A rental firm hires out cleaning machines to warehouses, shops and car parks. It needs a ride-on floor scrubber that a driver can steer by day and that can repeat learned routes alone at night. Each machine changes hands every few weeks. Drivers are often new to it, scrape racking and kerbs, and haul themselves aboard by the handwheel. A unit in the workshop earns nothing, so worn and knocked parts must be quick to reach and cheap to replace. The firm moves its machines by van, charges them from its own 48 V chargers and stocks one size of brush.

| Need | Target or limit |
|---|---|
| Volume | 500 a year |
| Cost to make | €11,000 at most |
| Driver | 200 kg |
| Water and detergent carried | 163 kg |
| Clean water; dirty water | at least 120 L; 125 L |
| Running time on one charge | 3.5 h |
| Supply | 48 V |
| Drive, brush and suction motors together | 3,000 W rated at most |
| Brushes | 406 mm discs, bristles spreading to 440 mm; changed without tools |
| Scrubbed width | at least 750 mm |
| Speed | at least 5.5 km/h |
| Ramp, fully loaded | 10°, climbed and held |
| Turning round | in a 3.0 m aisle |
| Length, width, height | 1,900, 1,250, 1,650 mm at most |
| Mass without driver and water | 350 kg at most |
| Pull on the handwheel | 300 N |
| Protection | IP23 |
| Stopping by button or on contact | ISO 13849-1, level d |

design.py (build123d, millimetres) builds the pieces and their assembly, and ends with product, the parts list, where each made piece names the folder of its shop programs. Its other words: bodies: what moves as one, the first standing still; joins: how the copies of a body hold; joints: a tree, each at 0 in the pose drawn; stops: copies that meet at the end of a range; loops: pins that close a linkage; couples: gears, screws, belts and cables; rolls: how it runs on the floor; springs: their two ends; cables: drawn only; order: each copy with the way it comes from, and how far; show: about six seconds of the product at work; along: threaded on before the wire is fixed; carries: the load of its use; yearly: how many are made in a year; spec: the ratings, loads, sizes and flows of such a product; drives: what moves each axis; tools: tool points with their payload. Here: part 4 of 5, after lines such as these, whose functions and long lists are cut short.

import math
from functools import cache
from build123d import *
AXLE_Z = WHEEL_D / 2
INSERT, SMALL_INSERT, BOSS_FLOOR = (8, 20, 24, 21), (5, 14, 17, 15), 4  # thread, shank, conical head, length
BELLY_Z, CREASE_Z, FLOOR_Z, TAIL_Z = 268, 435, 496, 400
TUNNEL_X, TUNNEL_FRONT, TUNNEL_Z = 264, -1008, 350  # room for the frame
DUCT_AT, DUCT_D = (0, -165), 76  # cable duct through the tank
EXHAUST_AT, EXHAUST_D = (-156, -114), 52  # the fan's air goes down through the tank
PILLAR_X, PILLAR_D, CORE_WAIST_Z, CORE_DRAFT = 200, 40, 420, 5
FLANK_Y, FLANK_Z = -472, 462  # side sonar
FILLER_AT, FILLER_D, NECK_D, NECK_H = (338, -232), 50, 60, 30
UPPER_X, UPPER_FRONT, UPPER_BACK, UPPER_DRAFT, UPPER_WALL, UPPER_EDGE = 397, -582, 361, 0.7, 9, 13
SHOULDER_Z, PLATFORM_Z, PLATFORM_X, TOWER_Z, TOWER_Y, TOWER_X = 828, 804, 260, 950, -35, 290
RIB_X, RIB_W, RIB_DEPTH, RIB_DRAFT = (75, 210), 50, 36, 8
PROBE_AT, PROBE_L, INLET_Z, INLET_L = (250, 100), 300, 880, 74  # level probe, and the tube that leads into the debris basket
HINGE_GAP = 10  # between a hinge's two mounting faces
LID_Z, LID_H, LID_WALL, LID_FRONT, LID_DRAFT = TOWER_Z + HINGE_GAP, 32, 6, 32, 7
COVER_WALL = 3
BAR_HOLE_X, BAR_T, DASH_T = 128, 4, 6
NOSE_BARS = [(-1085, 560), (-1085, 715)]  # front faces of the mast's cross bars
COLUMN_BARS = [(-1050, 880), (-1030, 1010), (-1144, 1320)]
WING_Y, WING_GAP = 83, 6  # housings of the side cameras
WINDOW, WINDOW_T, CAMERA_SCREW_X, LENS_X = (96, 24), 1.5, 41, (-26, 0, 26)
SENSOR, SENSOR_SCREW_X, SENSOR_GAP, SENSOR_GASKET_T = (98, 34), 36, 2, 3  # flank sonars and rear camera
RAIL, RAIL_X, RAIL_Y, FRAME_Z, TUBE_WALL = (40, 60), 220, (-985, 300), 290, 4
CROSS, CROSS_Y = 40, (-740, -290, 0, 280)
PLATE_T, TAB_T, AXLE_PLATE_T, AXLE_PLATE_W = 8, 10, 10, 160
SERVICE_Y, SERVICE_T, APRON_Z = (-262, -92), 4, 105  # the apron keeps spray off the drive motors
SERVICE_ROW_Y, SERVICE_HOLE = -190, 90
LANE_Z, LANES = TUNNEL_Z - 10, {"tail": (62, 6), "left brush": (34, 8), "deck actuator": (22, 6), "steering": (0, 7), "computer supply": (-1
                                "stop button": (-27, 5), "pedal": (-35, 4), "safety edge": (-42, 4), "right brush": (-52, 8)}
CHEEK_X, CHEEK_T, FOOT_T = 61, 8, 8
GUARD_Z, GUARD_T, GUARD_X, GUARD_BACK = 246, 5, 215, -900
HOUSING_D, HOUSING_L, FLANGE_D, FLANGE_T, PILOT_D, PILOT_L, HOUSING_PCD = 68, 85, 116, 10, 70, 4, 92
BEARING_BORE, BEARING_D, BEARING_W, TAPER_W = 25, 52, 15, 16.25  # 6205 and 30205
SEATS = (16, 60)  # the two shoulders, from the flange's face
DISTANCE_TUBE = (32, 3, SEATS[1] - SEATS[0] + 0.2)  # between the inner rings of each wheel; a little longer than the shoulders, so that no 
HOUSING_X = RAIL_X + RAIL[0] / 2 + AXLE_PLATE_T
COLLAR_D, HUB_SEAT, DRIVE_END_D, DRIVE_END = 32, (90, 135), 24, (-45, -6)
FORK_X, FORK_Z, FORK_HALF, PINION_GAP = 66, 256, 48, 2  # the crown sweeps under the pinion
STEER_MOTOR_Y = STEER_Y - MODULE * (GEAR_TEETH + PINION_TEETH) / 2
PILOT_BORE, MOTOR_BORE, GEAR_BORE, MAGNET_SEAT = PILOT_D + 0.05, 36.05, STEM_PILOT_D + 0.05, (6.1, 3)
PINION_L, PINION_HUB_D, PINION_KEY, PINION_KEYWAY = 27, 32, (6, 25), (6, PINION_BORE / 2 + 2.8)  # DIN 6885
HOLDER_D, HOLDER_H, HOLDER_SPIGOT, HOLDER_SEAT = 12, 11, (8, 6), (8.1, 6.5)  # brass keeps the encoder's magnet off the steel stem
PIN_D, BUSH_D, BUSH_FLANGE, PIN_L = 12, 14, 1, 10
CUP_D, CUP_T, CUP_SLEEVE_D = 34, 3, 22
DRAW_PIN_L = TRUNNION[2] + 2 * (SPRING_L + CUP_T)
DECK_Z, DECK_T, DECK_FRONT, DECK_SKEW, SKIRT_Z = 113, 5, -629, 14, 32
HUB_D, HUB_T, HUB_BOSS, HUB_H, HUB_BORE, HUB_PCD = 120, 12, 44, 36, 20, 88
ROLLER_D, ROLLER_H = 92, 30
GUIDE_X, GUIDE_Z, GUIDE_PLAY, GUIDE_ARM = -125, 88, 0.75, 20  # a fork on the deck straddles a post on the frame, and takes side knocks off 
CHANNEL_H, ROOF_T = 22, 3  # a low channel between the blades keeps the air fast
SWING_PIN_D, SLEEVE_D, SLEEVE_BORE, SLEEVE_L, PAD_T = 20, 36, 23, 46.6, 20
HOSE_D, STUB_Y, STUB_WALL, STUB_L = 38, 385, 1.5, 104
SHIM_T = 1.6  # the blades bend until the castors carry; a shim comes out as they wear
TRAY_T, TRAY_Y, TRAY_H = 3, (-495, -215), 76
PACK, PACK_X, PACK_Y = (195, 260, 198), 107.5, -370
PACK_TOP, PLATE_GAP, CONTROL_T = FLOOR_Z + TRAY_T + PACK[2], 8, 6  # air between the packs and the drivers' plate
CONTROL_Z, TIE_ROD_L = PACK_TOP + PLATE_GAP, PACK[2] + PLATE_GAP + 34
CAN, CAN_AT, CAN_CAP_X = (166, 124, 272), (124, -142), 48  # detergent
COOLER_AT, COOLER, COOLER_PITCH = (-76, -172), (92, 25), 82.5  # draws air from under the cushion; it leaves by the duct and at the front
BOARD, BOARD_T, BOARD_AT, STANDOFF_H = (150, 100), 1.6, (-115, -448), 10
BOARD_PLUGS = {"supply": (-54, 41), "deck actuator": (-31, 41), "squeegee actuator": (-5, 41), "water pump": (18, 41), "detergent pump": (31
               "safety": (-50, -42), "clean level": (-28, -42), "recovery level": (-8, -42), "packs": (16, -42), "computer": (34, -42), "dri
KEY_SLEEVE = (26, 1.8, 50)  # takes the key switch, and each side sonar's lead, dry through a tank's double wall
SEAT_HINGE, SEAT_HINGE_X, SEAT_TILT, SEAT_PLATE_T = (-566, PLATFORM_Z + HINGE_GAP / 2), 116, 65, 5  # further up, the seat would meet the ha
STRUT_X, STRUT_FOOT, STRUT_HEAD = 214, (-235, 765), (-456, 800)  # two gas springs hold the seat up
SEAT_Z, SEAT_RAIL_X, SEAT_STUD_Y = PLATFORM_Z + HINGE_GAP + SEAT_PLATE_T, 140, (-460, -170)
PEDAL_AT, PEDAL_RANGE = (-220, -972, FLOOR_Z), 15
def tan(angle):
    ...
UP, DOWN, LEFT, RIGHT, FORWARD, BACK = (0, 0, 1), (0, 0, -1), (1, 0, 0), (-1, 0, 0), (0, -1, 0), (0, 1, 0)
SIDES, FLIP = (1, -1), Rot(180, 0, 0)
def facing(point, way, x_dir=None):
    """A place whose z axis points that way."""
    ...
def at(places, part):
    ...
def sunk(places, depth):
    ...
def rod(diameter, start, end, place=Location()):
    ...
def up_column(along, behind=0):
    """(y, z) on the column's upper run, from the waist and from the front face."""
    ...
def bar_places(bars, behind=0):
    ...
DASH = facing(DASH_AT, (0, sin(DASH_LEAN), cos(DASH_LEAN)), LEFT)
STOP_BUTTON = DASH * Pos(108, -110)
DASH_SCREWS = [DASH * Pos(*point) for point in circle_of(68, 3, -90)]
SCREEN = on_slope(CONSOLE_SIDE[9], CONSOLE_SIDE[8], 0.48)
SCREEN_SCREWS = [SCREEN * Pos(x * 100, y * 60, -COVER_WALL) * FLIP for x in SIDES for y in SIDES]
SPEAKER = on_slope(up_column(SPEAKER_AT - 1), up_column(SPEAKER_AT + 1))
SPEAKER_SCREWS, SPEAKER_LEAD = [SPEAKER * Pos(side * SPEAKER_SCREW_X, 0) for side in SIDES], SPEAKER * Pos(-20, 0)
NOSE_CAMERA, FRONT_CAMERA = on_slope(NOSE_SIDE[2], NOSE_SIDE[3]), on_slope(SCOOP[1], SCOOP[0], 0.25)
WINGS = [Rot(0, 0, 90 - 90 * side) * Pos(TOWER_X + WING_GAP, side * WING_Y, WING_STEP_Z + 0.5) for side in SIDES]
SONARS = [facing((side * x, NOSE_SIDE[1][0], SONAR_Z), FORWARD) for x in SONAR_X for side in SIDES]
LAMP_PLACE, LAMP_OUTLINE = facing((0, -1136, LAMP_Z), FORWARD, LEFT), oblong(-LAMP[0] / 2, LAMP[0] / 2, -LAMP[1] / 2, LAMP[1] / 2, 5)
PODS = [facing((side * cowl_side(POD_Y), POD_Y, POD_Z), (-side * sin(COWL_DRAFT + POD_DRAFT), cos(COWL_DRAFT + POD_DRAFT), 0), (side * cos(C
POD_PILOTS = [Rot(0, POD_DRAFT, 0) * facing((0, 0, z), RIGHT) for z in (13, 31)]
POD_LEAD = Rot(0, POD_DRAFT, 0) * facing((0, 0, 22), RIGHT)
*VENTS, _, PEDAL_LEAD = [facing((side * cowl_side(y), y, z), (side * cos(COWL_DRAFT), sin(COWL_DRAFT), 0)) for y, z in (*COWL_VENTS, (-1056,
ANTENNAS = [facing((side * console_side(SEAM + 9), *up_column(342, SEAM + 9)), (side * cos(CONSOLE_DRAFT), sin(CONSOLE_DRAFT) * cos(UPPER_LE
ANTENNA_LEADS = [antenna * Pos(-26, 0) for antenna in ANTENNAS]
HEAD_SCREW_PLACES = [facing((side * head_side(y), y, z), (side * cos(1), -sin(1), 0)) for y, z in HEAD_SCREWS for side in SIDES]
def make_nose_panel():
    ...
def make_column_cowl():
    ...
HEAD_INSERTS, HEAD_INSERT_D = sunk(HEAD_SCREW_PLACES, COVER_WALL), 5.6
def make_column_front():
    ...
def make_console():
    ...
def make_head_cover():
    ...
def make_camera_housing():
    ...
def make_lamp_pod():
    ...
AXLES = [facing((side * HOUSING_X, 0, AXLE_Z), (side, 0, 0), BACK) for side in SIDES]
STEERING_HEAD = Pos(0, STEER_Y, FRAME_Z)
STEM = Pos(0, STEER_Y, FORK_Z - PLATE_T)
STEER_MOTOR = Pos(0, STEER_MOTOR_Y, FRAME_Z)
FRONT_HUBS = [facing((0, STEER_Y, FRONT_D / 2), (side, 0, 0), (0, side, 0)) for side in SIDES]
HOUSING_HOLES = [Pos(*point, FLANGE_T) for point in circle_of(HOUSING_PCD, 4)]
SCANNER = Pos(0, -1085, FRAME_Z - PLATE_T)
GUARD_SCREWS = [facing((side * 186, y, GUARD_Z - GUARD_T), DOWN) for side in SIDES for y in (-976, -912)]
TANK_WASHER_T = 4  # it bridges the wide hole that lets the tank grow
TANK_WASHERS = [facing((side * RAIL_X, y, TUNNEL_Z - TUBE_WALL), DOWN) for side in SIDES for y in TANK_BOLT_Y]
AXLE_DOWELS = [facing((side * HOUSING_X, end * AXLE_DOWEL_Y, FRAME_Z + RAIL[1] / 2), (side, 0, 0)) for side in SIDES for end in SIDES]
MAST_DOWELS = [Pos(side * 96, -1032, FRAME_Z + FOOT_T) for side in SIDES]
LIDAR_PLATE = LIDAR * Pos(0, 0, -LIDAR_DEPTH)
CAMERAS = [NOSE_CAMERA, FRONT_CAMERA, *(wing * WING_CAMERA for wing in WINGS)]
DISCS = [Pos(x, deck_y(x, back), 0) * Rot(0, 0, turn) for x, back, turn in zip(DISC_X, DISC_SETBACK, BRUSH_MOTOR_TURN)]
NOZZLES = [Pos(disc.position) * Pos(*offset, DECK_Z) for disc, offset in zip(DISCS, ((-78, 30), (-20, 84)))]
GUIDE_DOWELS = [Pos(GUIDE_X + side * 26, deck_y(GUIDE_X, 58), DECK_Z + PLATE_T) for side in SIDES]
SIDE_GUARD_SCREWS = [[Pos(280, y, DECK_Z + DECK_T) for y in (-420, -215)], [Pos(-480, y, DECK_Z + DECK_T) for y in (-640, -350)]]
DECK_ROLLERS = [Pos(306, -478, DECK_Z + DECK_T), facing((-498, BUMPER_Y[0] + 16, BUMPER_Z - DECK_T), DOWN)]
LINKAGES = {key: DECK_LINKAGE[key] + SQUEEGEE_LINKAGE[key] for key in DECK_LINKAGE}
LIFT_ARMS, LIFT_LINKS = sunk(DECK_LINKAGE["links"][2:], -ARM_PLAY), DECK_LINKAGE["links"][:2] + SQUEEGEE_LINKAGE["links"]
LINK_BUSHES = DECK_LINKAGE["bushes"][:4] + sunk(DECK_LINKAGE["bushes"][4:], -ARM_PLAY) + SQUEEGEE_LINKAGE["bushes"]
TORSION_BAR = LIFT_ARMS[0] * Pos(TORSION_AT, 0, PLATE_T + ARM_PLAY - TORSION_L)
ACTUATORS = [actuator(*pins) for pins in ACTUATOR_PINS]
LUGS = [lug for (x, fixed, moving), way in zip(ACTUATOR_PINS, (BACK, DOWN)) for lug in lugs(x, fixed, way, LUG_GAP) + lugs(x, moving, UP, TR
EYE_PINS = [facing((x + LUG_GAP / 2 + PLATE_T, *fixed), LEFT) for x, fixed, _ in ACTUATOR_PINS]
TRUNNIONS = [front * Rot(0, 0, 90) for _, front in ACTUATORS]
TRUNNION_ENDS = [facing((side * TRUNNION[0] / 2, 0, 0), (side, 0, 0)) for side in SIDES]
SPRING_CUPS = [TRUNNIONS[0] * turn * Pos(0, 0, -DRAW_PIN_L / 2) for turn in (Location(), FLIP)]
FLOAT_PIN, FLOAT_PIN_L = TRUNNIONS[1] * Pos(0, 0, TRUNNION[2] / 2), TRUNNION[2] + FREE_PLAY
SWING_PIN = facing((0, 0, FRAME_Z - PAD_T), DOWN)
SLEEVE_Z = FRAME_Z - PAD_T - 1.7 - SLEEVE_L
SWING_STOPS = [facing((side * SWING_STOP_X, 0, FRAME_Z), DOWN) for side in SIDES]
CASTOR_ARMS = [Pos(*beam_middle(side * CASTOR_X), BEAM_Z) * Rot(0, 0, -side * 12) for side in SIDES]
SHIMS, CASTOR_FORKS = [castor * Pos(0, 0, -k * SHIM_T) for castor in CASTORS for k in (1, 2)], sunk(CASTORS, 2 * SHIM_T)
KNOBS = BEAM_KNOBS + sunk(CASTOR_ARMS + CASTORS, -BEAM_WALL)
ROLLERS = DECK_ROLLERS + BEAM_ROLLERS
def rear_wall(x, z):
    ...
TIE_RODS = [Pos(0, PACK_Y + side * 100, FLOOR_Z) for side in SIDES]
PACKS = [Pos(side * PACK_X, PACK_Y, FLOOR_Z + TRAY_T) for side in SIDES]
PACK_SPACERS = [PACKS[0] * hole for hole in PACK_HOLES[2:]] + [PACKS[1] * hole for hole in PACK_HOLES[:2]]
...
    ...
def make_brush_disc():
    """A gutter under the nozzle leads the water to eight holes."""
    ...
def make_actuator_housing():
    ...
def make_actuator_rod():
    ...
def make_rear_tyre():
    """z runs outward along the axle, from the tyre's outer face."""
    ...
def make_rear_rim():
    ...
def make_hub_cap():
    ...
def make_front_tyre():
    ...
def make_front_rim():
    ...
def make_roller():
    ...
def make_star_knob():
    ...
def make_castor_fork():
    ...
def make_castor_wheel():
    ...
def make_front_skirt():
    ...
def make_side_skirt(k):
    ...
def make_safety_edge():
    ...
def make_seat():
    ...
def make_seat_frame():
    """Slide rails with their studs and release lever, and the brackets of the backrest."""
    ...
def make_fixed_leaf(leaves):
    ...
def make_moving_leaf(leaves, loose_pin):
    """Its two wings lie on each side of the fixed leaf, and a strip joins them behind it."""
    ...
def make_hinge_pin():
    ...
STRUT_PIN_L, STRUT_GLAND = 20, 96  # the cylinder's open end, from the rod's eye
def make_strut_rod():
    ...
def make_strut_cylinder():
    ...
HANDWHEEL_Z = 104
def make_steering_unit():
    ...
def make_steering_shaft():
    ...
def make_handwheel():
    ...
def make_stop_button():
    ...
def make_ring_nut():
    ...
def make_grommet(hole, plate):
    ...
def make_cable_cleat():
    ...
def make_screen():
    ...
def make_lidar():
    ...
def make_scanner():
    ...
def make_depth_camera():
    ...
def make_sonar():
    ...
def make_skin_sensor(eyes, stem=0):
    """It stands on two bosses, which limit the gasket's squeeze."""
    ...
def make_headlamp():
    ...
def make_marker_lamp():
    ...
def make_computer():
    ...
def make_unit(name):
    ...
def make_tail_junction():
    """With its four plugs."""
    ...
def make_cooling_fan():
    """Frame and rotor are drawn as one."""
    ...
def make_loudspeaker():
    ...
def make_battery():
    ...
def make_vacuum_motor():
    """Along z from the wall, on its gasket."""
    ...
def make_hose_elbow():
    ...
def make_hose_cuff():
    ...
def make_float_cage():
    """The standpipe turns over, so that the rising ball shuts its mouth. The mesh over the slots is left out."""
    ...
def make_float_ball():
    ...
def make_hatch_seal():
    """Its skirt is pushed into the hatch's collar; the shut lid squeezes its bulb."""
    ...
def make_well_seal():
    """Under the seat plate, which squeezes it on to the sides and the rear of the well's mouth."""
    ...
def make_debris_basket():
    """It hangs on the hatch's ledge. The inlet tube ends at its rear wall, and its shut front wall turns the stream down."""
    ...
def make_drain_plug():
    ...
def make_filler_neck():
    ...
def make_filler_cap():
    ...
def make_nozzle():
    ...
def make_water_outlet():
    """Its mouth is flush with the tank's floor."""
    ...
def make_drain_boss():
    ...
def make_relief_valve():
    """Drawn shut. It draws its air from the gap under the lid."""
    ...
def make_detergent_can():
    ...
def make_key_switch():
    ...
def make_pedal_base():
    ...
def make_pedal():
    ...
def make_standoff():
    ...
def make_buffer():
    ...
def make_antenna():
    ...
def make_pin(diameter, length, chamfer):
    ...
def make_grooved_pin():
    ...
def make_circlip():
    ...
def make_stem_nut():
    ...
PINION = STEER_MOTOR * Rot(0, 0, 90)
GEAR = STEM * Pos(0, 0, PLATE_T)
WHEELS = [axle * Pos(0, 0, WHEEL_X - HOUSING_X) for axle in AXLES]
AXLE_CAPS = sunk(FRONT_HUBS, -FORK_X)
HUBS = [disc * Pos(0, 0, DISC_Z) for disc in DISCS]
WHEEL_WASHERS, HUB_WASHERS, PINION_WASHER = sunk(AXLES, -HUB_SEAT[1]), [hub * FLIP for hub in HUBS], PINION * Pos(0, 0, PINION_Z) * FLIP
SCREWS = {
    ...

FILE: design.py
    "Cover screw": ("TAPPING", 4.8, 19, bar_places(NOSE_BARS + COLUMN_BARS, BAR_T + COVER_WALL)),
    "Head screw": ("ISO7380", 4, 10, HEAD_SCREW_PLACES),
    "Pod screw": ("ISO7380", 4, 12, sunk([pod * pilot for pod in PODS for pilot in POD_PILOTS], -COVER_WALL)),
    "Housing screw": ("ISO7380", 5, 12, sunk(WING_INSERTS, -COVER_WALL)),
    "Sensor screw": ("ISO7380", 5, 12, sunk(SKIN_INSERTS, -3.5)),
    "Camera screw": ("ISO7380", 3, 10, [camera * Pos(side * CAMERA_SCREW_X, 0, WINDOW_T) for camera in CAMERAS for side in SIDES]),
    "Screen screw": ("ISO4762", 4, 10, SCREEN_SCREWS),
    "Dash screw": ("ISO4762", 5, 16, sunk(DASH_SCREWS, -6)),
    "Handwheel screw, thread lock": ("ISO4762", 8, 20, [DASH * Pos(0, 0, HANDWHEEL_Z + 6)]),
    "Board screw": ("ISO7380", 3, 6, sunk(STANDOFFS, -STANDOFF_H - BOARD_T)),
}
BALL_BEARINGS = [axle * Pos(0, 0, z) for axle in AXLES for z in (CLIP_Z, SEATS[1])] + sunk(FRONT_HUBS, -DISTANCE_TUBE[2] / 2)
DISTANCE_TUBES = [*sunk(AXLES, -CLIP_Z - BEARING_W), *sunk(FRONT_HUBS[:1], DISTANCE_TUBE[2] / 2)]
TAPER_BEARINGS = [STEERING_HEAD * Pos(0, 0, SEATS[0]) * FLIP, STEERING_HEAD * Pos(0, 0, SEATS[1])]
SWING_BUSHES = [Pos(0, 0, SLEEVE_Z), Pos(0, 0, SLEEVE_Z + SLEEVE_L) * FLIP]
LINK_PINS = sunk(LINKAGES["bushes"], BUSH_FLANGE - PIN_L) + sunk([trunnion * end for trunnion in TRUNNIONS for end in TRUNNION_ENDS], -PIN_L) + [tab * Pos(SEAT_Z - SEAT_PLATE_T - STRUT_HEAD[1], 0, TAB_T + PIN_L) for tab in STRUT_TABS]
STRUT_PINS = sunk(STRUT_INSERTS, -STRUT_SINK - TRAY_T - STRUT_PIN_L)
EYE_PIN_L = 40
EYE_NUTS = [pin * Pos(0, 0, -EYE_PIN_L) * FLIP for pin in EYE_PINS]
WELD_NUTS = [place * FLIP for place in (*sunk(SIDE_GUARD_SCREWS[0] + SIDE_GUARD_SCREWS[1], 2 * DECK_T), *sunk(DECK_ROLLERS, DECK_T))]
KEY_SLEEVE_END, *FLANK_SLEEVES = sunk([KEY_SWITCH, *FLANKS], KEY_SLEEVE[2])
DOWELS = AXLE_DOWELS + MAST_DOWELS + GUIDE_DOWELS
INSERTS, SMALL_INSERTS = CLEAN_INSERTS + RECOVERY_INSERTS, RECOVERY_SMALL_INSERTS + LID_INSERTS + CLEAN_SMALL_INSERTS
STOP_NUT = STOP_BUTTON * Pos(0, 0, -COVER_WALL) * FLIP
POD_NUTS = [pod * pilot * Pos(0, 0, -COVER_WALL) * FLIP for pod in PODS for pilot in POD_PILOTS]
SPEAKER_NUTS = [screw * FLIP for screw in sunk(SPEAKER_SCREWS, COVER_WALL)]
BARS = [facing((0, y, z), BACK, LEFT) for y, z in NOSE_BARS + COLUMN_BARS]


def screws(name):
    *size, places = SCREWS[name]
    return at(places, make_screw(*size))


if __name__ == "__main__":
    assembly = Compound(children=[
        *at([Pos(side * RAIL_X, RAIL_Y[0], FRAME_Z + RAIL[1] / 2) * Rot(0, 0, 90) for side in SIDES], make_frame_rail()),  # Frame rail
        *at([Pos(CROSS_START, y, FRAME_Z + CROSS / 2) for y in CROSS_Y], make_cross_tube()),  # Cross tube
        Pos(GUIDE_X, CROSS_Y[0], FRAME_Z) * Rot(0, 90, 0) * make_guide_post(),  # Guide post-1
        *at(DOWELS, make_spring_pin()),  # Spring pin
        Location() * make_head_plate(),  # Head plate-1

        *at([facing((HOUSING_X, 0, AXLE_Z), LEFT, BACK), facing((-HOUSING_X, 0, AXLE_Z), RIGHT, FORWARD)], make_axle_plate()),  # Axle plate
        Location() * make_service_plate(),  # Service plate-1
        SERVICE_GROMMET * make_grommet(SERVICE_HOLE, SERVICE_T),  # Service grommet-1
        Pos(0, CROSS_Y[1]) * make_cable_cleat(),  # Cable cleat-1
        Pos(0, 0, FRAME_Z - PAD_T) * make_swing_pad(),  # Swing pad-1
        *at(SWING_STOPS, make_guard_spacer()),  # Swing stop
        *at([*AXLES, STEERING_HEAD], make_bearing_housing()),  # Bearing housing
        *at(AXLES, make_stub_axle()),  # Stub axle
        *at(DISTANCE_TUBES, make_distance_tube()),  # Distance tube
        *at(BALL_BEARINGS, make_washer(BEARING_BORE, 33.6, BEARING_W)),  # Bearing inner ring
        *at(BALL_BEARINGS, make_washer(33.7, BEARING_D, BEARING_W)),  # Bearing outer ring
        *at(sunk(AXLES, -COLLAR_Z - 2), make_washer(COLLAR_D, BEARING_D, 7)),  # Shaft seal
        *at(sunk(AXLES, -CLIP_Z), make_circlip()),  # Circlip
        *at([hub * Pos(HUB_BORE / 2 - 3.5, 0, 18) for hub in HUBS], make_key(6, 6, 28)),  # Hub key
        *at([axle * Pos(floor, 0, middle) for axle in AXLES for *_, middle, floor in AXLE_KEYS], make_key(8, 7, 32)),  # Axle key
        *at([facing((side * (HOUSING_X - AXLE_PLATE_T), 0, AXLE_Z), (side, 0, 0), (0, side, 0)) for side in SIDES], make_drive_motor()),  # Drive motor
        *at(sunk(AXLES, AXLE_PLATE_T), make_drive_output()),  # Drive output
        *at(WHEELS, make_rear_rim()),  # Rear rim
        *at(WHEELS, make_rear_tyre()),  # Rear tyre
        *at(WHEEL_WASHERS, make_washer(10.5, 36, 4)),  # Wheel washer
        *at(WHEELS, make_hub_cap()),  # Hub cap
        STEM * make_fork_crown(),  # Fork crown-1
        *at(AXLE_CAPS, make_fork_leg()),  # Fork leg
        STEM * make_fork_stem(),  # Fork stem-1
        GEAR * make_steering_gear(),  # Steering gear-1
        PINION * Pos(0, 0, PINION_Z) * make_steering_pinion(),  # Steering pinion-1
        STEER_MOTOR * make_steering_motor(),  # Steering motor-1
        PINION * make_steering_motor_shaft(),  # Steering motor shaft-1
        PINION * Pos(PINION_KEY_AT) * make_key(PINION_KEY[0], *PINION_KEY),  # Pinion key-1
        PINION_WASHER * make_washer(6.4, 26, 2),  # Pinion washer-1
        *at(TAPER_BEARINGS, make_taper_outer_ring()),  # Taper bearing cup
        *at(TAPER_BEARINGS, make_taper_inner_ring()),  # Taper bearing cone
        STEM * Pos(0, 0, CONE_Z) * make_bearing_shield(),  # Bearing shield-1
        STEM * Pos(0, 0, NUT_Z) * make_stem_nut(),  # Stem nut-1
        STEM * Pos(0, 0, STEM_L) * make_magnet_holder(),  # Magnet holder-1
        STEM * Pos(0, 0, STEM_L + HOLDER_H - MAGNET_SEAT[1]) * make_pin(6, 3, 0.3),  # Encoder magnet-1
        STEERING_HEAD * Pos(0, 0, HOUSING_L) * make_steering_encoder(),  # Steering encoder-1
        FRONT_HUBS[0] * make_front_axle(),  # Front axle-1
        *at(sunk(FRONT_HUBS, SPACER_L - FORK_X), make_axle_spacer()),  # Axle spacer
        *at(AXLE_CAPS, make_axle_cap()),  # Axle cap
        FRONT_HUBS[0] * make_front_rim(),  # Front rim-1
        FRONT_HUBS[0] * make_front_tyre(),  # Front tyre-1
        SCANNER * make_scanner(),  # Floor scanner-1
        Location() * make_guard_plate(),  # Guard plate-1
        *at([screw * Pos(0, 0, -GUARD_T) * FLIP for screw in GUARD_SCREWS], make_guard_spacer()),  # Guard spacer
        Location() * make_safety_edge(),  # Safety edge-1
        *at(LINKAGES["hangers"], make_link_hanger()),  # Link hanger
        *at(LINKAGES["brackets"], make_link_bracket()),  # Link bracket
        *at(LIFT_LINKS, make_lift_link()),  # Lift link
        *at(LIFT_ARMS, make_lift_arm()),  # Lift arm
        TORSION_BAR * make_torsion_bar(),  # Torsion bar-1
        *at(LINK_BUSHES, make_bush(PIN_D, BUSH_D, PLATE_T, 20, BUSH_FLANGE)),  # Link bush
        *at(LINK_PINS, make_shoulder_screw(PIN_D, PIN_L, 10, 10)),  # Link pin
        *at(LUGS, make_actuator_lug()),  # Actuator lug
        *at([rear for rear, _ in ACTUATORS], make_actuator_housing()),  # Actuator housing
        *at([SPRING_CUPS[0], *sunk([FLOAT_PIN], FLOAT_PIN_L)], make_actuator_rod()),  # Actuator rod
        *at(TRUNNIONS, make_trunnion()),  # Trunnion
        FLOAT_PIN * make_shoulder_screw(PIN_D, FLOAT_PIN_L, 10, 16),  # Squeegee draw pin-1
        *at(SPRING_CUPS, make_spring_cup()),  # Spring cup
        *at(sunk(SPRING_CUPS, -CUP_T), make_deck_spring()),  # Deck spring
        SPRING_CUPS[1] * FLIP * make_shoulder_screw(PIN_D, DRAW_PIN_L, 10, 16),  # Deck draw pin-1
        *at(EYE_PINS, make_shoulder_screw(PIN_D, EYE_PIN_L, 10, 16)),  # Actuator pin
        *at(EYE_NUTS, make_lock_nut(10)),  # Actuator nut
        Location() * make_deck_plate(),  # Deck plate-1
        Location() * make_guide_fork(),  # Guide fork-1
        Location() * make_left_guard_band(),  # Left guard band-1
        Location() * make_left_guard_top(),  # Left guard top-1
        Location() * make_right_guard_band(),  # Right guard band-1
        Location() * make_right_guard_top(),  # Right guard top-1
        Location() * make_corner_bumper(),  # Corner bumper-1
        Location() * make_front_skirt(),  # Front skirt-1
        Location() * make_side_skirt(0),  # Left skirt-1
        Location() * make_side_skirt(1),  # Right skirt-1
        *at(DISCS, make_brush_motor()),  # Brush motor
        *at(DISCS, make_brush_shaft()),  # Brush motor shaft
        *at(HUBS, make_disc_hub()),  # Disc hub
        *at(sunk([hub * magnet for hub in HUBS for magnet in HUB_MAGNETS], MAGNET[1]), make_pin(*MAGNET, 0.3)),  # Hub magnet
        *at([hub * pin * Pos(0, 0, -HUB_T) for hub in HUBS for pin in HUB_PINS], make_grooved_pin()),  # Drive pin
        *at(HUB_WASHERS, make_washer(8.4, 30, 3)),  # Hub washer
        *at(DISCS, make_brush_disc()),  # Brush disc
        *at(DISCS, make_disc_ring()),  # Disc ring
        *at(NOZZLES, make_nozzle()),  # Nozzle
        *at(WATER_OUTLETS, make_water_outlet()),  # Water outlet
        *at(DRAIN_BOSSES, make_drain_boss()),  # Drain boss
        *at(WELD_NUTS, make_weld_nut()),  # Weld nut
        *at(ROLLERS, make_roller()),  # Bumper roller
        *at(sunk(ROLLERS, -ROLLER_H), make_shoulder_screw(10, ROLLER_H, 8, 13)),  # Roller pin
        Location() * make_swing_arm(),  # Swing arm-1
        Pos(0, 0, SLEEVE_Z) * make_swing_sleeve(),  # Swing sleeve-1
        *at(SWING_BUSHES, make_bush(SWING_PIN_D, SLEEVE_BORE, 15, 30, 1.5)),  # Swing bush
        SWING_PIN * Pos(0, 0, 50) * make_shoulder_screw(SWING_PIN_D, 50, 16, 19),  # Swing pin-1
        Location() * make_squeegee_carrier(),  # Squeegee carrier-1
        Location() * make_beam_top(),  # Beam top-1
        Location() * make_beam_front(),  # Beam front-1
        Location() * make_beam_rear(),  # Beam rear-1
        Location() * make_channel_roof(),  # Channel roof-1
        Pos(0, STUB_Y, CHANNEL_H) * make_suction_stub(),  # Suction stub-1
        Location() * make_front_blade(),  # Front blade-1
        Location() * make_rear_blade(),  # Rear blade-1
        Location() * make_front_strap(),  # Front strap-1
        Location() * make_rear_strap(),  # Rear strap-1
        *at(CASTOR_ARMS, make_castor_arm()),  # Castor arm
        *at(SHIMS, make_washer(8.4, 16, SHIM_T)),  # Castor shim
        *at(CASTOR_FORKS, make_castor_fork()),  # Castor fork
        *at(CASTOR_FORKS, make_castor_wheel()),  # Castor wheel
        *at(KNOBS, make_star_knob()),  # Star knob
        Location() * make_clean_tank(),  # Clean water tank-1
        Location() * make_recovery_tank(),  # Recovery tank-1
        Location() * make_tank_lid(),  # Tank lid-1
        Pos(0, 0, TOWER_Z) * make_hatch_seal(),  # Hatch seal-1
        Pos(0, 0, SEAT_Z - SEAT_PLATE_T) * make_well_seal(),  # Well seal-1
        *at(INSERTS, make_tank_insert(INSERT)),  # Tank insert
        *at(SMALL_INSERTS, make_tank_insert(SMALL_INSERT)),  # Small insert
        *at(TANK_WASHERS, make_washer(8.4, 20, TANK_WASHER_T)),  # Tank washer
        TAIL_JUNCTION * make_tail_junction(),  # Tail junction-1
        SUCTION_PORT * Pos(0, 0, -UPPER_WALL - INLET_L) * make_inlet_tube(),  # Inlet tube-1
        Location() * make_debris_basket(),  # Debris basket-1
        Pos(*FILLER_AT, FLOOR_Z) * make_filler_neck(),  # Filler neck-1
        Pos(*FILLER_AT, FLOOR_Z) * make_filler_cap(),  # Filler cap-1
        *at([SUCTION_PORT, DRAIN_PORT], make_hose_elbow()),  # Hose elbow
        *at(CUFFS, make_hose_cuff()),  # Hose cuff
        DRAIN_CLIP * Rot(0, 0, 180) * make_drain_plug(),  # Drain plug-1
        FLOAT_CAGE * make_float_cage(),  # Float cage-1
        FLOAT_CAGE * make_float_ball(),  # Float ball-1
        FAN * make_fan_gasket(),  # Fan gasket-1
        FAN * make_vacuum_motor(),  # Vacuum motor-1
        Location() * make_floor_mat(),  # Floor mat-1
        Location() * make_battery_tray(),  # Battery tray-1
        *at(PACKS, make_battery()),  # Battery
        *at(sunk(TIE_RODS, 12 - TIE_ROD_L), made_of(rod(8, -TIE_ROD_L, 0))),  # Tie rod
        *at(sunk(TIE_RODS, FLOOR_Z - MOUNT_Z) + SEAT_STUDS, make_lock_nut(8)),  # Lock nut
        Location() * make_control_plate(),  # Control plate-1
        *at(PACK_SPACERS, make_washer(8.4, 18, PLATE_GAP)),  # Pack spacer
        *at(STANDOFFS, make_standoff()),  # Standoff
        Pos(*BOARD_AT, MOUNT_Z + STANDOFF_H) * make_controller_board(),  # Controller board-1
        UNITS["Traction driver"][3] * make_unit("Traction driver"),  # Traction driver-1
        UNITS["Brush driver"][3] * make_unit("Brush driver"),  # Brush driver-1
        UNITS["Converter"][3] * make_unit("Converter"),  # Converter-1
        UNITS["Contactor"][3] * make_unit("Contactor"),  # Contactor-1
        UNITS["Fuse box"][3] * make_unit("Fuse box"),  # Fuse box-1
        UNITS["Branch fuses"][3] * make_unit("Branch fuses"),  # Branch fuses-1
        UNITS["Safety controller"][3] * make_unit("Safety controller"),  # Safety controller-1
        UNITS["Water pump"][3] * make_unit("Water pump"),  # Water pump-1
        UNITS["Detergent pump"][3] * make_unit("Detergent pump"),  # Detergent pump-1
        UNITS["Water valve"][3] * make_unit("Water valve"),  # Water valve-1
        UNITS["Water filter"][3] * make_unit("Water filter"),  # Water filter-1
        UNITS["Water cock"][3] * make_unit("Water cock"),  # Water cock-1
        UNITS["Level sensor"][3] * make_unit("Level sensor"),  # Level sensor-1
        DETERGENT_CAN * make_detergent_can(),  # Detergent can-1
        *at([KEY_SLEEVE_END, *FLANK_SLEEVES], make_key_sleeve()),  # Key sleeve
        KEY_SWITCH * make_key_switch(),  # Key switch-1
        KEY_SLEEVE_END * FLIP * make_ring_nut(),  # Key switch nut-1
        *at(SKIN_SENSORS[:3], make_sensor_gasket()),  # Sensor gasket
        *at(FLANKS, make_skin_sensor((-14, 14), 12)),  # Flank sonar
        LEVEL_PROBE * make_skin_sensor((), PROBE_L),  # Level probe-1
        RELIEF_VALVE * make_relief_valve(),  # Relief valve-1
        REAR_CAMERA * make_skin_sensor((0,)),  # Rear camera-1
        *at(WINGS, make_camera_housing()),  # Camera housing
        *at(CAMERAS, make_depth_camera()),  # Depth camera
        *at(CAMERAS, make_camera_window()),  # Camera window
        Location() * make_mast_foot(),  # Mast foot-1
        *at([facing((x, 0, 0), LEFT, BACK) for x in (CHEEK_X, -CHEEK_X - CHEEK_T)], make_mast_cheek()),  # Mast cheek
        *at(BARS, make_mast_bar()),  # Mast bar
        DASH * make_dash_plate(),  # Dash plate-1
        LIDAR_PLATE * make_lidar_plate(),  # Lidar plate-1
        LIDAR_PLATE * make_lidar(),  # Lidar-1
        Location() * make_computer(),  # Navigation computer-1
        Location() * make_nose_panel(),  # Nose panel-1
        Location() * make_column_cowl(),  # Column cowl-1
        Location() * make_column_front(),  # Column front-1
        Location() * make_console(),  # Console-1
        Location() * make_head_cover(),  # Head cover-1
        *at(HEAD_INSERTS, make_insert(4, HEAD_INSERT_D, 6, 0)),  # Head insert
        *at(SONARS, make_sonar()),  # Nose sonar
        LAMP_PLACE * make_headlamp(),  # Headlamp-1
        *at(PODS, make_lamp_pod()),  # Lamp pod
        *at(POD_NUTS, make_lock_nut(4)),  # Pod nut
        SPEAKER * make_loudspeaker(),  # Loudspeaker-1
        *at(SPEAKER_NUTS, make_lock_nut(4)),  # Speaker nut
        *at(PODS, make_marker_lamp()),  # Marker lamp
        *at(ANTENNAS, make_antenna()),  # Antenna
        SCREEN * make_screen(),  # Touch screen-1
        STOP_BUTTON * make_stop_button(),  # Stop button-1
        STOP_NUT * make_ring_nut(),  # Stop button nut-1
        DASH * make_steering_unit(),  # Handwheel encoder-1
        DASH * make_steering_shaft(),  # Handwheel shaft-1
        DASH * make_handwheel(),  # Handwheel-1
        Pos(PEDAL_AT) * make_pedal_base(),  # Pedal base-1
        Pos(PEDAL_AT) * make_pedal(),  # Pedal-1
        *at(SEAT_HINGES, make_fixed_leaf(SEAT_LEAVES)),  # Seat hinge fixed leaf
        *at(SEAT_HINGES, make_moving_leaf(SEAT_LEAVES, True)),  # Seat hinge moving leaf
        *at(HINGE_PINS, make_hinge_pin()),  # Seat hinge pin
        *at(LID_HINGES, make_fixed_leaf(LID_LEAVES)),  # Lid hinge fixed leaf
        *at(LID_HINGES, make_moving_leaf(LID_LEAVES, False)),  # Lid hinge moving leaf
        COOLING_FAN * make_cooling_fan(),  # Cooling fan-1
        *at(SEAT_BUFFERS, make_buffer()),  # Seat buffer
        Location() * make_seat_plate(),  # Seat plate-1
        *at(STRUT_TABS, make_strut_tab()),  # Strut tab
        *at(STRUTS, make_strut_cylinder()),  # Gas spring cylinder
        *at(STRUTS, make_strut_rod()),  # Gas spring rod
        *at(STRUT_PINS, make_shoulder_screw(10, STRUT_PIN_L, 8, 13)),  # Strut pin
        SEAT_LEAD * make_grommet(9, SEAT_PLATE_T),  # Grommet-1
        Location() * make_seat_frame(),  # Seat frame-1
        Location() * make_seat(),  # Seat-1
        *screws("Axle screw, thread lock"),  # Axle screw, thread lock
        *screws("Wheel screw, thread lock"),  # Wheel screw, thread lock
        *screws("Head housing screw, thread lock"),  # Head housing screw, thread lock
        *screws("Steering motor screw, thread lock"),  # Steering motor screw, thread lock
        *screws("Pinion screw, thread lock"),  # Pinion screw, thread lock
        *screws("Gear screw, thread lock"),  # Gear screw, thread lock
        *screws("Steering stop, thread lock"),  # Steering stop, thread lock
        *screws("Front axle screw, thread lock"),  # Front axle screw, thread lock
        *screws("Axle cap screw"),  # Axle cap screw
        *screws("Mast screw, thread lock"),  # Mast screw, thread lock
        *screws("Scanner screw"),  # Scanner screw
        *screws("Guard screw, thread lock"),  # Guard screw, thread lock
        *screws("Edge screw"),  # Edge screw
        *screws("Tank screw"),  # Tank screw
        *screws("Unit screw"),  # Unit screw
        *screws("Brush motor screw, thread lock"),  # Brush motor screw, thread lock
        *screws("Hub screw, thread lock"),  # Hub screw, thread lock
        *screws("Side guard screw, thread lock"),  # Side guard screw, thread lock
        *screws("Skirt screw"),  # Skirt screw
        *screws("Blade screw"),  # Blade screw
        *screws("Tray screw"),  # Tray screw
        *screws("Pack screw"),  # Pack screw
        *screws("Fan screw"),  # Fan screw
        *screws("Pedal screw"),  # Pedal screw
        *screws("Hinge screw"),  # Hinge screw
        *screws("Seat plate screw, thread lock"),  # Seat plate screw, thread lock
        *screws("Cooling fan screw, thread lock"),  # Cooling fan screw, thread lock
        *screws("Speaker screw"),  # Speaker screw
        *screws("Cover screw"),  # Cover screw
        *screws("Head screw"),  # Head screw
        *screws("Pod screw"),  # Pod screw
        *screws("Housing screw"),  # Housing screw
        *screws("Sensor screw"),  # Sensor screw
        *screws("Camera screw"),  # Camera screw
        *screws("Screen screw"),  # Screen screw
        *screws("Dash screw"),  # Dash screw
        *screws("Handwheel screw, thread lock"),  # Handwheel screw, thread lock
        *screws("Board screw"),  # Board screw
    ])


def xyz(place, x=0, y=0, z=0):
    return tuple((place * Pos(x, y, z)).position)


def lead(place, length, x=0, y=0, z=0):
    """A point on a place, and another so far along its z axis."""
    return xyz(place, x, y, z), xyz(place, x, y, z + length)


def laid(body, corners, radius):
    """Points and directions along corners that are rounded."""
    corners, points = [Vector(corner) for corner in corners], []
    ways = [(b - a).normalized() for a, b in zip(corners, corners[1:])]
    for corner, a, b in zip(corners, [ways[0], *ways], [*ways, ways[-1]]):
        reach = radius * tan(a.get_angle(b) / 2)
        points += [(corner - a * reach, a), (corner + b * reach, b)] if reach > 0.01 else [(corner, a)]
    return [[body, [round(v, 2) for v in at], [round(v, 4) for v in way]] for at, way in points]


def cable(d, *corners, finish="black rubber", **moving):
    """Corners on the frame; then, after a free span, those on a moving body."""
    runs = [("frame", corners), *((body.replace("_", " "), more) for body, more in moving.items())]
    return {"d": d, "finish": finish, "through": [point for body, run in runs for point in laid(body, run, CABLE_BEND * d)]}


def over(start, height, end):
    """Up from start, across at this height, and down to end."""
    return start, (*start[:2], height), (*end[:2], height), end


def down_duct(start, height, x, y, low):
    return over(start, height, (DUCT_AT[0] + x, DUCT_AT[1] + y, low))


def over_cross_tube(lane, fan_out=None):
    """From under the duct through the cleat, and on towards the steering head if it fans out."""
    x = LANES[lane][0]
    return [(x, -252, LANE_Z), *([(x, -440, LANE_Z), (fan_out, -700, LANE_Z)] if fan_out else [(x, -335, LANE_Z)])]


def up_to_computer(x, height, terminal):
    return (x, RISER_Y, LANE_Z), (x, RISER_Y, height), (*terminal, height), (*terminal, COMPUTER_Z[0])


def up_the_mast(x, y=-1040):
    return (x, y, COMPUTER_Z[1]), (x, y, 800), (x, y + 30, 985)


def plug(name):
    return xyz(Pos(*BOARD_AT, MOUNT_Z + STANDOFF_H + BOARD_T), *BOARD_PLUGS[name])


def terminal(name, x=0, y=0):
    return xyz(UNITS[name][3], x, y, UNITS[name][2])


def safety(x, y):
    return terminal("Safety controller", x, y)


def port(name, side):
    _, width, height, place = UNITS[name]
    return xyz(place, 0, side * (width / 2 + 6), height / 2)


def unit_end(name, side):
    length, _, height, place = UNITS[name]
    return xyz(place, side * length / 2, 0, height / 2)


def down_flute(side, x, socket):
    """Down an outer flute of the recovery tank, to a plug of the tail junction."""
    end, behind_plug = lead(TAIL_JUNCTION * JUNCTION_SOCKETS[socket], 30, z=PLUG_L)
    return (side * x, FLUTE_Y, end[2]), behind_plug, end


def under_lid(side, x, turn, flute_x):
    return (side * x, turn, LID_Z - HINGE_GAP / 2), (side * flute_x, FLUTE_Y - 20, LID_Z - HINGE_GAP / 2), (side * flute_x, FLUTE_Y, LID_Z - HINGE_GAP / 2)


def pack_terminal(side, x=0, z=0):
    return side * (PACK_X + x), PACK_Y + PACK[1] / 2 + 12, PACK_TOP - 35 + z


CABLE_BEND, RISER_Y, FLUTE_Y, HOSE_Y = 3.6, -966, UPPER_BACK - 24, -106
COMPUTER_Z = NOSE_BARS[0][1] + 14, NOSE_BARS[1][1] - 14
POWER, WATER, VALVE = "#d9661f rubber", "#b9c7d6 plastic", UNITS["Water valve"][3]
GEARBOXES = [fixed * Pos(-40, 0, 39) for fixed, _ in ACTUATORS]
CROSS_OVER = [unit_end(name, -1) for name in ("Level sensor", "Water cock")]

# A pair or a hybrid cable is drawn as one round cable. Each ends in a keyed plug, and no two of different work on one unit are alike; most plugs are left out
# Rails
#   48 V, 63 A rated, 175 A peak: both packs > fuse box (100 A) > contactor > branch fuses, by 25 mm2 cores. From there:
#     60 A and 10 mm2 each to the traction driver and the brush driver; 10 A and 1.5 mm2 to the steering servo, by a terminal on the traction driver
#   24 V, 12.5 A: fuse box (10 A) > converter > controller board (8 A) and navigation computer (3 A). It stays on at a stop
#     The key works the converter's remote input: with it off, both rails are dead, and the packs go to sleep once their CAN is silent
#   12 V, 2 A and 5 V, 2 A: from the computer, for lidars, sonars, screen, loudspeaker and cameras. 5 V and 3.3 V logic: on the board
# Drives and inputs, and the cables that reach them
#   rear motors, their brakes and encoders: traction driver, 45 A peak each, a hybrid cable each. The pedal is wired to this driver, which brakes when it is let go
#   steering motor: its own servo driver, 48 V, CAN and safe torque off in one cable; the stem's encoder and the handwheel are plugged into it
#   brush motors with Hall encoders, vacuum fan: brush driver, 25 A peak each
#   lift actuators and their potentiometers: two bridges on the board, limited to 3.2 A each
#   pumps, valve, cooling fan: low-side switches on the board, each behind a fuse of its own
#   level probe and level sensor: inputs of the board, which stops pump, brushes and fan when the one tank is full or the other empty
#   stop button (two channels), safety edge, seat switch: the safety controller. It opens the contactor and watches its mirror contact, and on a second
#     channel takes the torque off all drivers, so the brakes close; its third output stops the lifts through a gate on the board
#   lamps, screen, loudspeaker, sensors, antennas: the computer
CABLES = [
    cable(10, pack_terminal(1, -20, 6), pack_terminal(1, -90, 6), (PACK_X - 90, pack_terminal(1)[1], 777), (*terminal("Fuse box", 12)[:2], 777), terminal("Fuse box", 12), finish=POWER),
    cable(10, *over(pack_terminal(-1, 6, 15), 777, terminal("Fuse box", -12)), finish=POWER),
    cable(4, pack_terminal(1, -20, -8), pack_terminal(-1, -20, -8)),
    cable(4, pack_terminal(-1, 20), (-212, *pack_terminal(-1)[1:]), (-212, pack_terminal(-1)[1], 738), (-212, -400, 767), (*plug("packs")[:2], 767), plug("packs")),
    *(cable(9, xyz(UNITS["Fuse box"][3], -28, y, 14), xyz(UNITS["Fuse box"][3], -74, y, 14), finish=finish) for y, finish in ((17, POWER), (-13, "black rubber"))),
    cable(12, *over(terminal("Contactor", -12), 800, terminal("Branch fuses", -40, 1)), finish=POWER),
    cable(10, *over(terminal("Branch fuses", -10, 1), 794, terminal("Traction driver", -10, -32)), finish=POWER),
    cable(10, *over(terminal("Branch fuses", 14, 1), 794, terminal("Brush driver", 14, 8)), finish=POWER),
    cable(5, *over(terminal("Branch fuses", 38, 1), 776, terminal("Traction driver", 38, 8)), finish=POWER),
    cable(5, xyz(UNITS["Fuse box"][3], 0, -22, 14), xyz(UNITS["Fuse box"][3], 0, -48, 14), xyz(UNITS["Converter"][3], 50, 16, 14), finish=POWER),
    cable(6, *over(terminal("Converter", -24, 11), 764, plug("supply"))),
    cable(4, *lead(KEY_SWITCH, -24, z=-62), (-186, -470, 772), (*terminal("Converter", -41, -9)[:2], 772), terminal("Converter", -41, -9)),
    cable(5, *over(plug("drivers"), 800, terminal("Traction driver", -60, -42))),
    cable(6, xyz(UNITS["Traction driver"][3], 69, 50, 20), xyz(UNITS["Brush driver"][3], 69, -50, 20)),
    cable(7, *over(terminal("Brush driver", -60, 38), 782, xyz(FAN, 0, 45, 110))),
    cable(4, *over(plug("safety"), 777, safety(-30, -20))),
    cable(5, *over(safety(-30, 20), 785, xyz(UNITS["Contactor"][3], 0, -16, 38))),
    cable(5, *over(safety(30, -20), 801, terminal("Traction driver", -66, 8))),
    cable(4, safety(0, -20), (*safety(0, -20)[:2], 772), (32, -425, 776), (20, -462, 780), seat=lead(SEAT_LEAD, 44, z=-14)),
    cable(3, plug("cooling fan"), (*plug("cooling fan")[:2], 745), (-71, -440, 745), seat=((-71, -500, 809), (-71, -470, 809), (-71, COOLER_AT[1] - COOLER[0] / 2, 809))),
    *(cable(10, *down_duct(terminal("Traction driver", x, 38), 807, *slot, 308), (side * 115, -62, 308), (side * 115, -62, AXLE_Z + 57), (side * 115, -16, AXLE_Z + 57), finish=POWER) for side, x, slot in ((1, -22, (-2, 27)), (-1, -46, (-9, 11)))),
    cable(8, *down_duct(terminal("Brush driver", -50, -12), 799, 15, -4, 322), *over_cross_tube("left brush"), (110, -395, 305), (140, -435, 325), deck=lead(DISCS[0], -16, 217, 0, DECK_Z + 104), finish=POWER),
    cable(8, *down_duct(terminal("Brush driver", -66, -32), 798, -26, -8, 322), *over_cross_tube("right brush"), (LANES["right brush"][0], -385, LANE_Z), (-125, -405, LANE_Z), deck=lead(DISCS[1], -16, 150, 0, DECK_Z + 108), finish=POWER),
    cable(6, *down_duct(plug("deck actuator"), 774, 9, -29, 326), *over_cross_tube("deck actuator"), (22, -400, 314), (22, -580, 290), deck_actuator=(xyz(GEARBOXES[0], 0, 32), xyz(GEARBOXES[0], 0, 22))),
    cable(6, *down_duct(plug("squeegee actuator"), 760, -28, 8, 332), (-30, -60, 332), (-30, -60, 228), (-30, -10, 228), squeegee_actuator=lead(GEARBOXES[1], 10, z=-25)),
    *(cable(4, *down_duct(plug(name.lower()), height, x, y, end[2]), (turn, -120, end[2]), (end[0], -120, end[2]), end)
      for name, height, x, y, turn in (("Water pump", 748, -34, 0, -42), ("Detergent pump", 756, 14, 16, 42), ("Water valve", 759, 23, -3, 52)) for end in [unit_end(name, -1)]),
    cable(4, *down_duct(plug("clean level"), 753, -17, -6, 232), (140, -150, 232), (166, SERVICE_ROW_Y, 232), xyz(UNITS["Level sensor"][3], 0, 12, 54)),
    cable(4, *down_duct(plug("recovery level"), 763, 17, 25, LANE_Z), xyz(TAIL_JUNCTION, 9, 22, TUNNEL_Z - LANE_Z)),
    cable(7, *down_duct(terminal("Traction driver", -68, 38), 790, 10, -15, 326), *over_cross_tube("steering", 44), (44, RISER_Y, LANE_Z), (44, RISER_Y, 502), (0, STEER_MOTOR_Y, 502), xyz(STEER_MOTOR, z=178), finish=POWER),
    cable(4, *lead(STEERING_HEAD, 24, z=HOUSING_L + ENCODER_H), (0, STEER_MOTOR_Y + 29, FRAME_Z + HOUSING_L + ENCODER_H + 24)),
    cable(4, xyz(DASH, 0, -24, -30), xyz(DASH, 0, -50, -30), xyz(DASH, -20, -100, -30), (-20, -995, 985), (-20, -995, 530), (-14, STEER_MOTOR_Y, 495), xyz(STEER_MOTOR, -14, 0, 178)),
    cable(7, *down_duct(terminal("Converter", 30, 1), 768, -14, -29, 326), *over_cross_tube("computer supply", -44), *up_to_computer(-44, 510, (-38, -1040))),
    cable(5, *down_duct(plug("computer"), 787, -16, -20, 314), *over_cross_tube("computer bus", -53), *up_to_computer(-53, 524, (-49, -1040))),
    cable(5, *down_duct(safety(0, 20), 788, -13, -16, 304), *over_cross_tube("stop button", -61), (-61, RISER_Y, LANE_Z), (-61, RISER_Y, 560), (-45, -985, 760), (-45, -985, 900), (30, -975, 1060), (108, -975, 1060), *reversed(lead(STOP_BUTTON, -45, z=-48))),
    cable(4, *down_duct(terminal("Traction driver", -57, 28), 809, -7, -25, 298), *over_cross_tube("pedal", -86), (-86, RISER_Y, LANE_Z), (-86, RISER_Y, xyz(PEDAL_LEAD)[2]), xyz(PEDAL_LEAD, z=-66), xyz(PEDAL_LEAD, z=64), xyz(Pos(PEDAL_AT), 0, -46, 13)),
    cable(4, *down_duct(safety(20, 20), 792, -12, -8, 304), *over_cross_tube("safety edge", -100), xyz(EDGE_LEAD, z=LANE_Z - FRAME_Z), xyz(EDGE_LEAD, z=-56), (-100, -1253, 238)),
    # The upper tank's leads stay outside it, and are unplugged at the tail; the side sonars' go through their sleeves, and down a pillar
    *(cable(3.5, *lead(camera, -14, z=-25), (side * (TOWER_X + 35), WING_Y, LID_Z - HINGE_GAP / 2), (side * (TOWER_X - 16), WING_Y, LID_Z - HINGE_GAP / 2), *under_lid(side, TOWER_X - 16, 270, RIB_X[1] + 7), *down_flute(side, RIB_X[1] + 7, socket))
      for side, camera, socket in zip(SIDES, CAMERAS[2:], (1, 3))),
    cable(3.5, xyz(LEVEL_PROBE, SENSOR[0] / 2, 0, HINGE_GAP / 2), *under_lid(1, PROBE_AT[0], 266, RIB_X[1] - 7), *down_flute(1, RIB_X[1] - 7, 0)),
    cable(3.5, xyz(REAR_CAMERA, SENSOR[0] / 2, 0, 4), xyz(REAR_CAMERA, 75, 0, 4), xyz(rear_wall(7 - RIB_X[1], 770), z=4), (7 - RIB_X[1], FLUTE_Y, 720), *down_flute(-1, RIB_X[1] - 7, 2)),
    cable(6, xyz(TAIL_JUNCTION, 44, 22, TUNNEL_Z - LANE_Z), (44, 200, LANE_Z), (LANES["tail"][0], 100, LANE_Z), *over_cross_tube("tail", 58), *up_to_computer(58, 530, (34, -1040))),
    *(cable(4, xyz(flank, z=-12), xyz(flank, z=-80), (side * (PILLAR_X - 11), FLANK_Y, FLANK_Z - 2), (side * (PILLAR_X - 11), FLANK_Y, 318), (side * 140, -525, 318), (side * 140, -585, LANE_Z + 5), (side * 74, -690, LANE_Z + 5), (side * 74, RISER_Y, LANE_Z + 5),
            (side * 74, RISER_Y, 548), (side * 10, -985, 548), (side * 10, -1040, 548), (side * 10, -1040, COMPUTER_Z[0])) for side, flank in zip(SIDES, FLANKS)),
    cable(5, xyz(SCANNER, 0, -8), xyz(SCANNER, 0, -8, 70), (0, -1066, 420), (0, -1066, COMPUTER_Z[0])),
    cable(4, *lead(LAMP_PLACE, -52, -22, 0, -18), (-22, -1066, COMPUTER_Z[0])),
    *(cable(3.5, *lead(sonar, -24, z=-22), (x, -1094, 490), (x, -1068, 525), (x, -1068, COMPUTER_Z[0])) for sonar, x in zip(SONARS, (40, -40, 50, -50))),
    cable(4, xyz(NOSE_CAMERA, 20, 10, -14), xyz(NOSE_CAMERA, 20, 70, -14), (20, -1066, COMPUTER_Z[0])),
    cable(4, *up_the_mast(20), xyz(FRONT_CAMERA, 20, -62, -14), xyz(FRONT_CAMERA, 20, -10, -14)),
    cable(4, *up_the_mast(-30), (-30, -1010, 1120), (-20, *up_column(240, 20)), *reversed(lead(SPEAKER_LEAD, -20))),
    cable(5, *up_the_mast(-8), (-8, -1010, 1120), (-8, *up_column(240, 9)), (-8, *up_column(372, 9)), *reversed(lead(LIDAR_PLATE, -30))),
    cable(5, *up_the_mast(4), (4, -1006, 1120), (4, *up_column(240, 16)), *reversed(lead(SCREEN, -27))),
    *(cable(3.5, xyz(pod, 16, 0, 7), xyz(pod * POD_LEAD, z=-16), xyz(pod * POD_LEAD, z=30), (side * 96, -1090, 768), (side * 46, -1090, 760), (side * 46, -1064, 735), (side * 46, -1064, COMPUTER_Z[1])) for side, pod in zip(SIDES, PODS)),
    *(cable(3, *lead(antenna, -40), (side * 105, *up_column(130, 16)), (side * 105, -1041, 1005), (side * 100, -1059, 880), (side * 74, -1076, 822), (side * 34, -1076, 780), (side * 34, -1066, 740), (side * 34, -1066, COMPUTER_Z[1])) for side, antenna in zip(SIDES, ANTENNA_LEADS)),
    # Clean water: both sumps > cock > filter > pump > valve > a nozzle over each disc; detergent joins at the valve
    cable(10, xyz(WATER_OUTLETS[0], 20, 0, HOSE_DROP), port("Level sensor", -1), finish=WATER),
    cable(10, CROSS_OVER[0], *((x, HOSE_Y, z) for x, _, z in CROSS_OVER), CROSS_OVER[1], finish=WATER),
    cable(10, xyz(WATER_OUTLETS[1], 20, 0, HOSE_DROP), port("Water cock", 1), finish=WATER),
    cable(8, port("Water cock", -1), port("Water filter", 1), finish=WATER),
    cable(8, port("Water filter", -1), port("Water pump", 1), finish=WATER),
    cable(8, port("Water pump", -1), port("Water valve", 1), finish=WATER),
    cable(8, xyz(VALVE, 25, 8, 25), xyz(VALVE, 55, 8, 25), xyz(VALVE, 60, 110, 35), xyz(VALVE, 100, 90, 40), deck=lead(NOZZLES[0], -26, z=22), finish=WATER),
    cable(8, xyz(VALVE, 25, -8, 25), xyz(VALVE, 85, -8, 25), xyz(VALVE, 85, 290, 25), deck=lead(NOZZLES[1], -26, z=22), finish=WATER),
    cable(5, *down_duct(xyz(DETERGENT_CAN, CAN_CAP_X, 0, CAN[2] + 20), 809, 19, 13, 322), (70, -141, 322), xyz(DETERGENT_FEED, z=-36), xyz(DETERGENT_FEED), finish=WATER),
    cable(5, port("Detergent pump", 1), port("Water valve", -1), finish=WATER),
    # Dirty water: squeegee > recovery tank > drain hose. Air: recovery tank > float > fan > exhaust hose > under the body
    cable(44, *lead(CUFFS[0], 70), (135, 396, 530), (95, 396, 395), squeegee=lead(CUFFS[3], -19, z=19)),
    cable(44, *lead(CUFFS[1], 120), xyz(DRAIN_CLIP, 0, 62, 26)),
    cable(44, xyz(CUFFS[2]), (*EXHAUST_AT, FLOOR_Z), (*EXHAUST_AT, TUNNEL_Z - 20)),
]


def copies(name, *numbers):
    """Names of copies; a pair (first, last) is a run."""
    return [f"{name}-{k}" for n in numbers for k in (range(n[0], n[1] + 1) if isinstance(n, tuple) else [n])]


def one(*names):
    return [f"{name}-1" for name in names]


def made(name, material, finish):
    return {name: {"folder": {"Swing stop": "Guard spacer"}.get(name, name).lower().replace(" ", "_"), "material": material, "finish": finish}}


def bought(what, finish=None, material=None, grams=None, **more):
    return {"bought": what, **{key: value for key, value in (("finish", finish), ("material", material), ("grams", grams)) if value}, **more}


def point(place):
    return [round(v, 3) for v in place.position]


def way_of(place):
    return [round(v, 5) for v in place.z_axis.direction]


def put(names, way=UP, travel=60):
    return {"put": [names] if isinstance(names, str) else names, "from": list(way), "travel": travel}


def each(name, places, numbers=None, travel=40, sense=1):
    """One step a copy, each along the z axis of its place."""
    names = copies(name, *(numbers or [(1, len(places))]))
    return [put(copy, [sense * v for v in way_of(places[int(copy.rpartition("-")[2]) - 1])], travel) for copy in names]


def screwed(name, *numbers):
    return each(name, SCREWS[name][3], numbers, SCREWS[name][2] + 2)


def group(name, first, steps, way=UP, travel=100):
    return [{"group": name, "steps": [{"put": [first] if isinstance(first, str) else first}, *steps]}, put("@" + name, way, travel)]


def hinge(name, on, moves, place, axis=None, **more):
    return {"name": name, "type": "hinge", "on": on, "moves": moves, "at": point(place), "axis": list(axis or way_of(place)), **more}


def slide(name, on, moves, place, ends, sense=1, **more):
    return {"name": name, "type": "slide", "on": on, "moves": moves, "at": point(place), "axis": [sense * v for v in way_of(place)], "range": [round(end, 1) for end in ends], **more}


def joined(how, *pairs):
    """Each of the copies named first, to the copy or the copies named second."""
    return [[a, b, how] for these, those in pairs for a, b in zip([these] if isinstance(these, str) else these, [those] * 99 if isinstance(those, str) else those)]


STEEL, STRONG_STEEL, STAINLESS, ALUMINIUM = "mild steel S235", "structural steel S355", "stainless steel 304", "aluminium 6061-T6"
BLACK, GREY, DARK, BLUE, RED = "#1c1d20 paint", "#4a4e56 paint", "#4b505b plastic", "#7ea6ec plastic", "#d2452f rubber"
FRAME_PIECES = ["Frame rail", "Cross tube", "Guide post", "Service plate", "Swing pad", "Swing stop", "Link hanger", "Link bracket", "Actuator lug", "Mast cheek", "Mast bar", "Dash plate", "Lidar plate",
                "Swing sleeve", "Squeegee carrier", "Battery tray", "Seat plate", "Strut tab"]
MADE = [*((name, STEEL, BLACK) for name in FRAME_PIECES), *((name, STRONG_STEEL, BLACK) for name in ("Head plate", "Axle plate", "Mast foot", "Swing arm")),
        *((name, STEEL, GREY) for name in ("Guard plate", "Guard spacer", "Fork crown", "Fork leg", "Deck plate", "Left guard band", "Left guard top", "Right guard band", "Right guard top", "Corner bumper")),
        *((name, STAINLESS, "stainless steel") for name in ("Beam top", "Beam front", "Beam rear", "Channel roof", "Suction stub", "Front strap", "Rear strap", "Castor arm", "Axle spacer")),
        ("Guide fork", STRONG_STEEL, GREY), ("Distance tube", STAINLESS, "stainless steel"), ("Magnet holder", "brass C360", "brass"), ("Inlet tube", "HDPE", "black plastic"),
        ("Lift link", STRONG_STEEL, "zinc steel"), ("Fork stem", "alloy steel 42CrMo4", GREY), ("Stub axle", "alloy steel 42CrMo4", "zinc steel"), ("Front axle", "steel C45", "zinc steel"),
        ("Steering gear", "steel C45", "zinc steel"), ("Steering pinion", "steel C45", "zinc steel"),
        ("Trunnion", "brass C360", "brass"), ("Spring cup", ALUMINIUM, "black anodised aluminium"), ("Deck spring", "spring steel", BLACK),
        ("Bearing housing", "steel C45", "zinc steel"), ("Disc hub", ALUMINIUM, "aluminium"), ("Axle cap", ALUMINIUM, "black anodised aluminium"), ("Control plate", "aluminium 5052-H32", "aluminium"),
        ("Clean water tank", "HDPE", DARK), ("Recovery tank", "HDPE", BLUE), ("Tank lid", "HDPE", DARK), ("Key sleeve", "HDPE", "black plastic"),
        *((name, "ABS", DARK) for name in ("Nose panel", "Column cowl", "Lamp pod", "Camera housing")), *((name, "ABS", BLUE) for name in ("Column front", "Console", "Head cover")),
        ("Camera window", "acrylic", "#24262b plastic"), ("Floor mat", "rubber NBR", "#4d5b72 rubber"), ("Front blade", "rubber NR", RED), ("Rear blade", "rubber NR", RED),
        ("Fan gasket", "foam", "black foam"), ("Sensor gasket", "foam", "black foam"), ("Controller board", "FR4", "green plastic"),
        ("Lift arm", STRONG_STEEL, "zinc steel"), ("Torsion bar", STRONG_STEEL, "zinc steel")]
DRIVE = "planetary gear motor 48 V 650 W brushless, 25:1, 50 N m, with encoder and spring brake 6 N m"
STEERER = "planetary gear motor 48 V 100 W brushless, 80:1, with encoder and CAN servo driver"
BRUSHER = "right-angle gear motor 48 V 500 W brushless, 15:1, with Hall encoder, IP65"
ACTUATOR = "electric linear actuator 24 V, 3000 N, 7 mm/s, stroke 60, self-locking, with potentiometer and end switches"
TAPER, SEAT, BRUSH = "taper roller bearing 30205, 25 x 52 x 16.25", "driver's seat with slide rails and seat switch", "disc brush 406 mm, nylon bristles on a PP back with steel ring"
HINGES = {"Seat hinge": "stainless loose-pin hinge 96 mm", "Lid hinge": "stainless torque hinge 112 mm, 7 N m"}
REAR_WHEEL, FRONT_WHEEL, CASTOR = "drive wheel 305 x 110, non-marking solid tyre, keyed 25 bore", "wheel 230 x 85, polyurethane on aluminium, for 6205 bearings", "fixed castor 50 mm, M8 socket"
HAND_UNIT, PEDAL = "steer-by-wire encoder with friction brake, CAN", "electronic foot pedal with return spring and Hall sensor"
GAS_SPRING, FLOAT, FILLER = "gas spring 8/18, 280 N, stroke 90, with eyes", "float shut-off with ball, screened cage and weld-in standpipe 38", "vented screw cap 90 with its seal and spin-weld neck"
WET_SCREWS = ("Skirt", "Blade", "Hub", "Brush motor", "Side guard", "Sensor", "Edge", "Hinge")
BOUGHT = {
    "Bearing inner ring": bought("BEARING 6205"), "Bearing outer ring": bought("BEARING 6205"),  # 2RS, C3
    "Spring pin": bought("slotted spring pin ISO 8752 5 x 20", "blackened steel", "spring steel", 2),
    "Taper bearing cup": bought(TAPER, "ground steel", "bearing steel 100Cr6", 50), "Taper bearing cone": bought(TAPER, "ground steel", "bearing steel 100Cr6 ring and rollers, pressed steel cage", 100),
    "Shaft seal": bought("rotary shaft seal 32 x 52 x 7, type A", "black rubber", "rubber NBR", 15),
    "Circlip": bought("external circlip DIN 471 25 x 1.2", "blackened steel", "spring steel", 2, flexible=True),
    "Hub key": bought("parallel key DIN 6885 A 6 x 6 x 28", "steel", "steel C45", 8), "Axle key": bought("parallel key DIN 6885 A 8 x 7 x 32", "steel", "steel C45", 13), "Pinion key": bought("parallel key DIN 6885 A 6 x 6 x 25", "steel", "steel C45", 7),
    "Drive motor": bought(DRIVE, BLACK, "steel and aluminium", 9400, threads=threads([hole * Pos(0, 0, -FLANGE_T) for hole in HOUSING_HOLES], 8, 16)), "Drive output": bought(DRIVE, "steel", "steel", 400),
    "Rear rim": bought(REAR_WHEEL, "#e6e7ea paint", "aluminium", 4200), "Rear tyre": bought(REAR_WHEEL, "#77787a rubber", "rubber NR", 2200),
    "Front rim": bought(FRONT_WHEEL, "#c9cacc paint", "aluminium", 1900), "Front tyre": bought(FRONT_WHEEL, "#77787a rubber", "polyurethane", 1100),
    "Hub cap": bought("ribbed push-in hub cap 66", "#5d6676 plastic", "PP", 15),
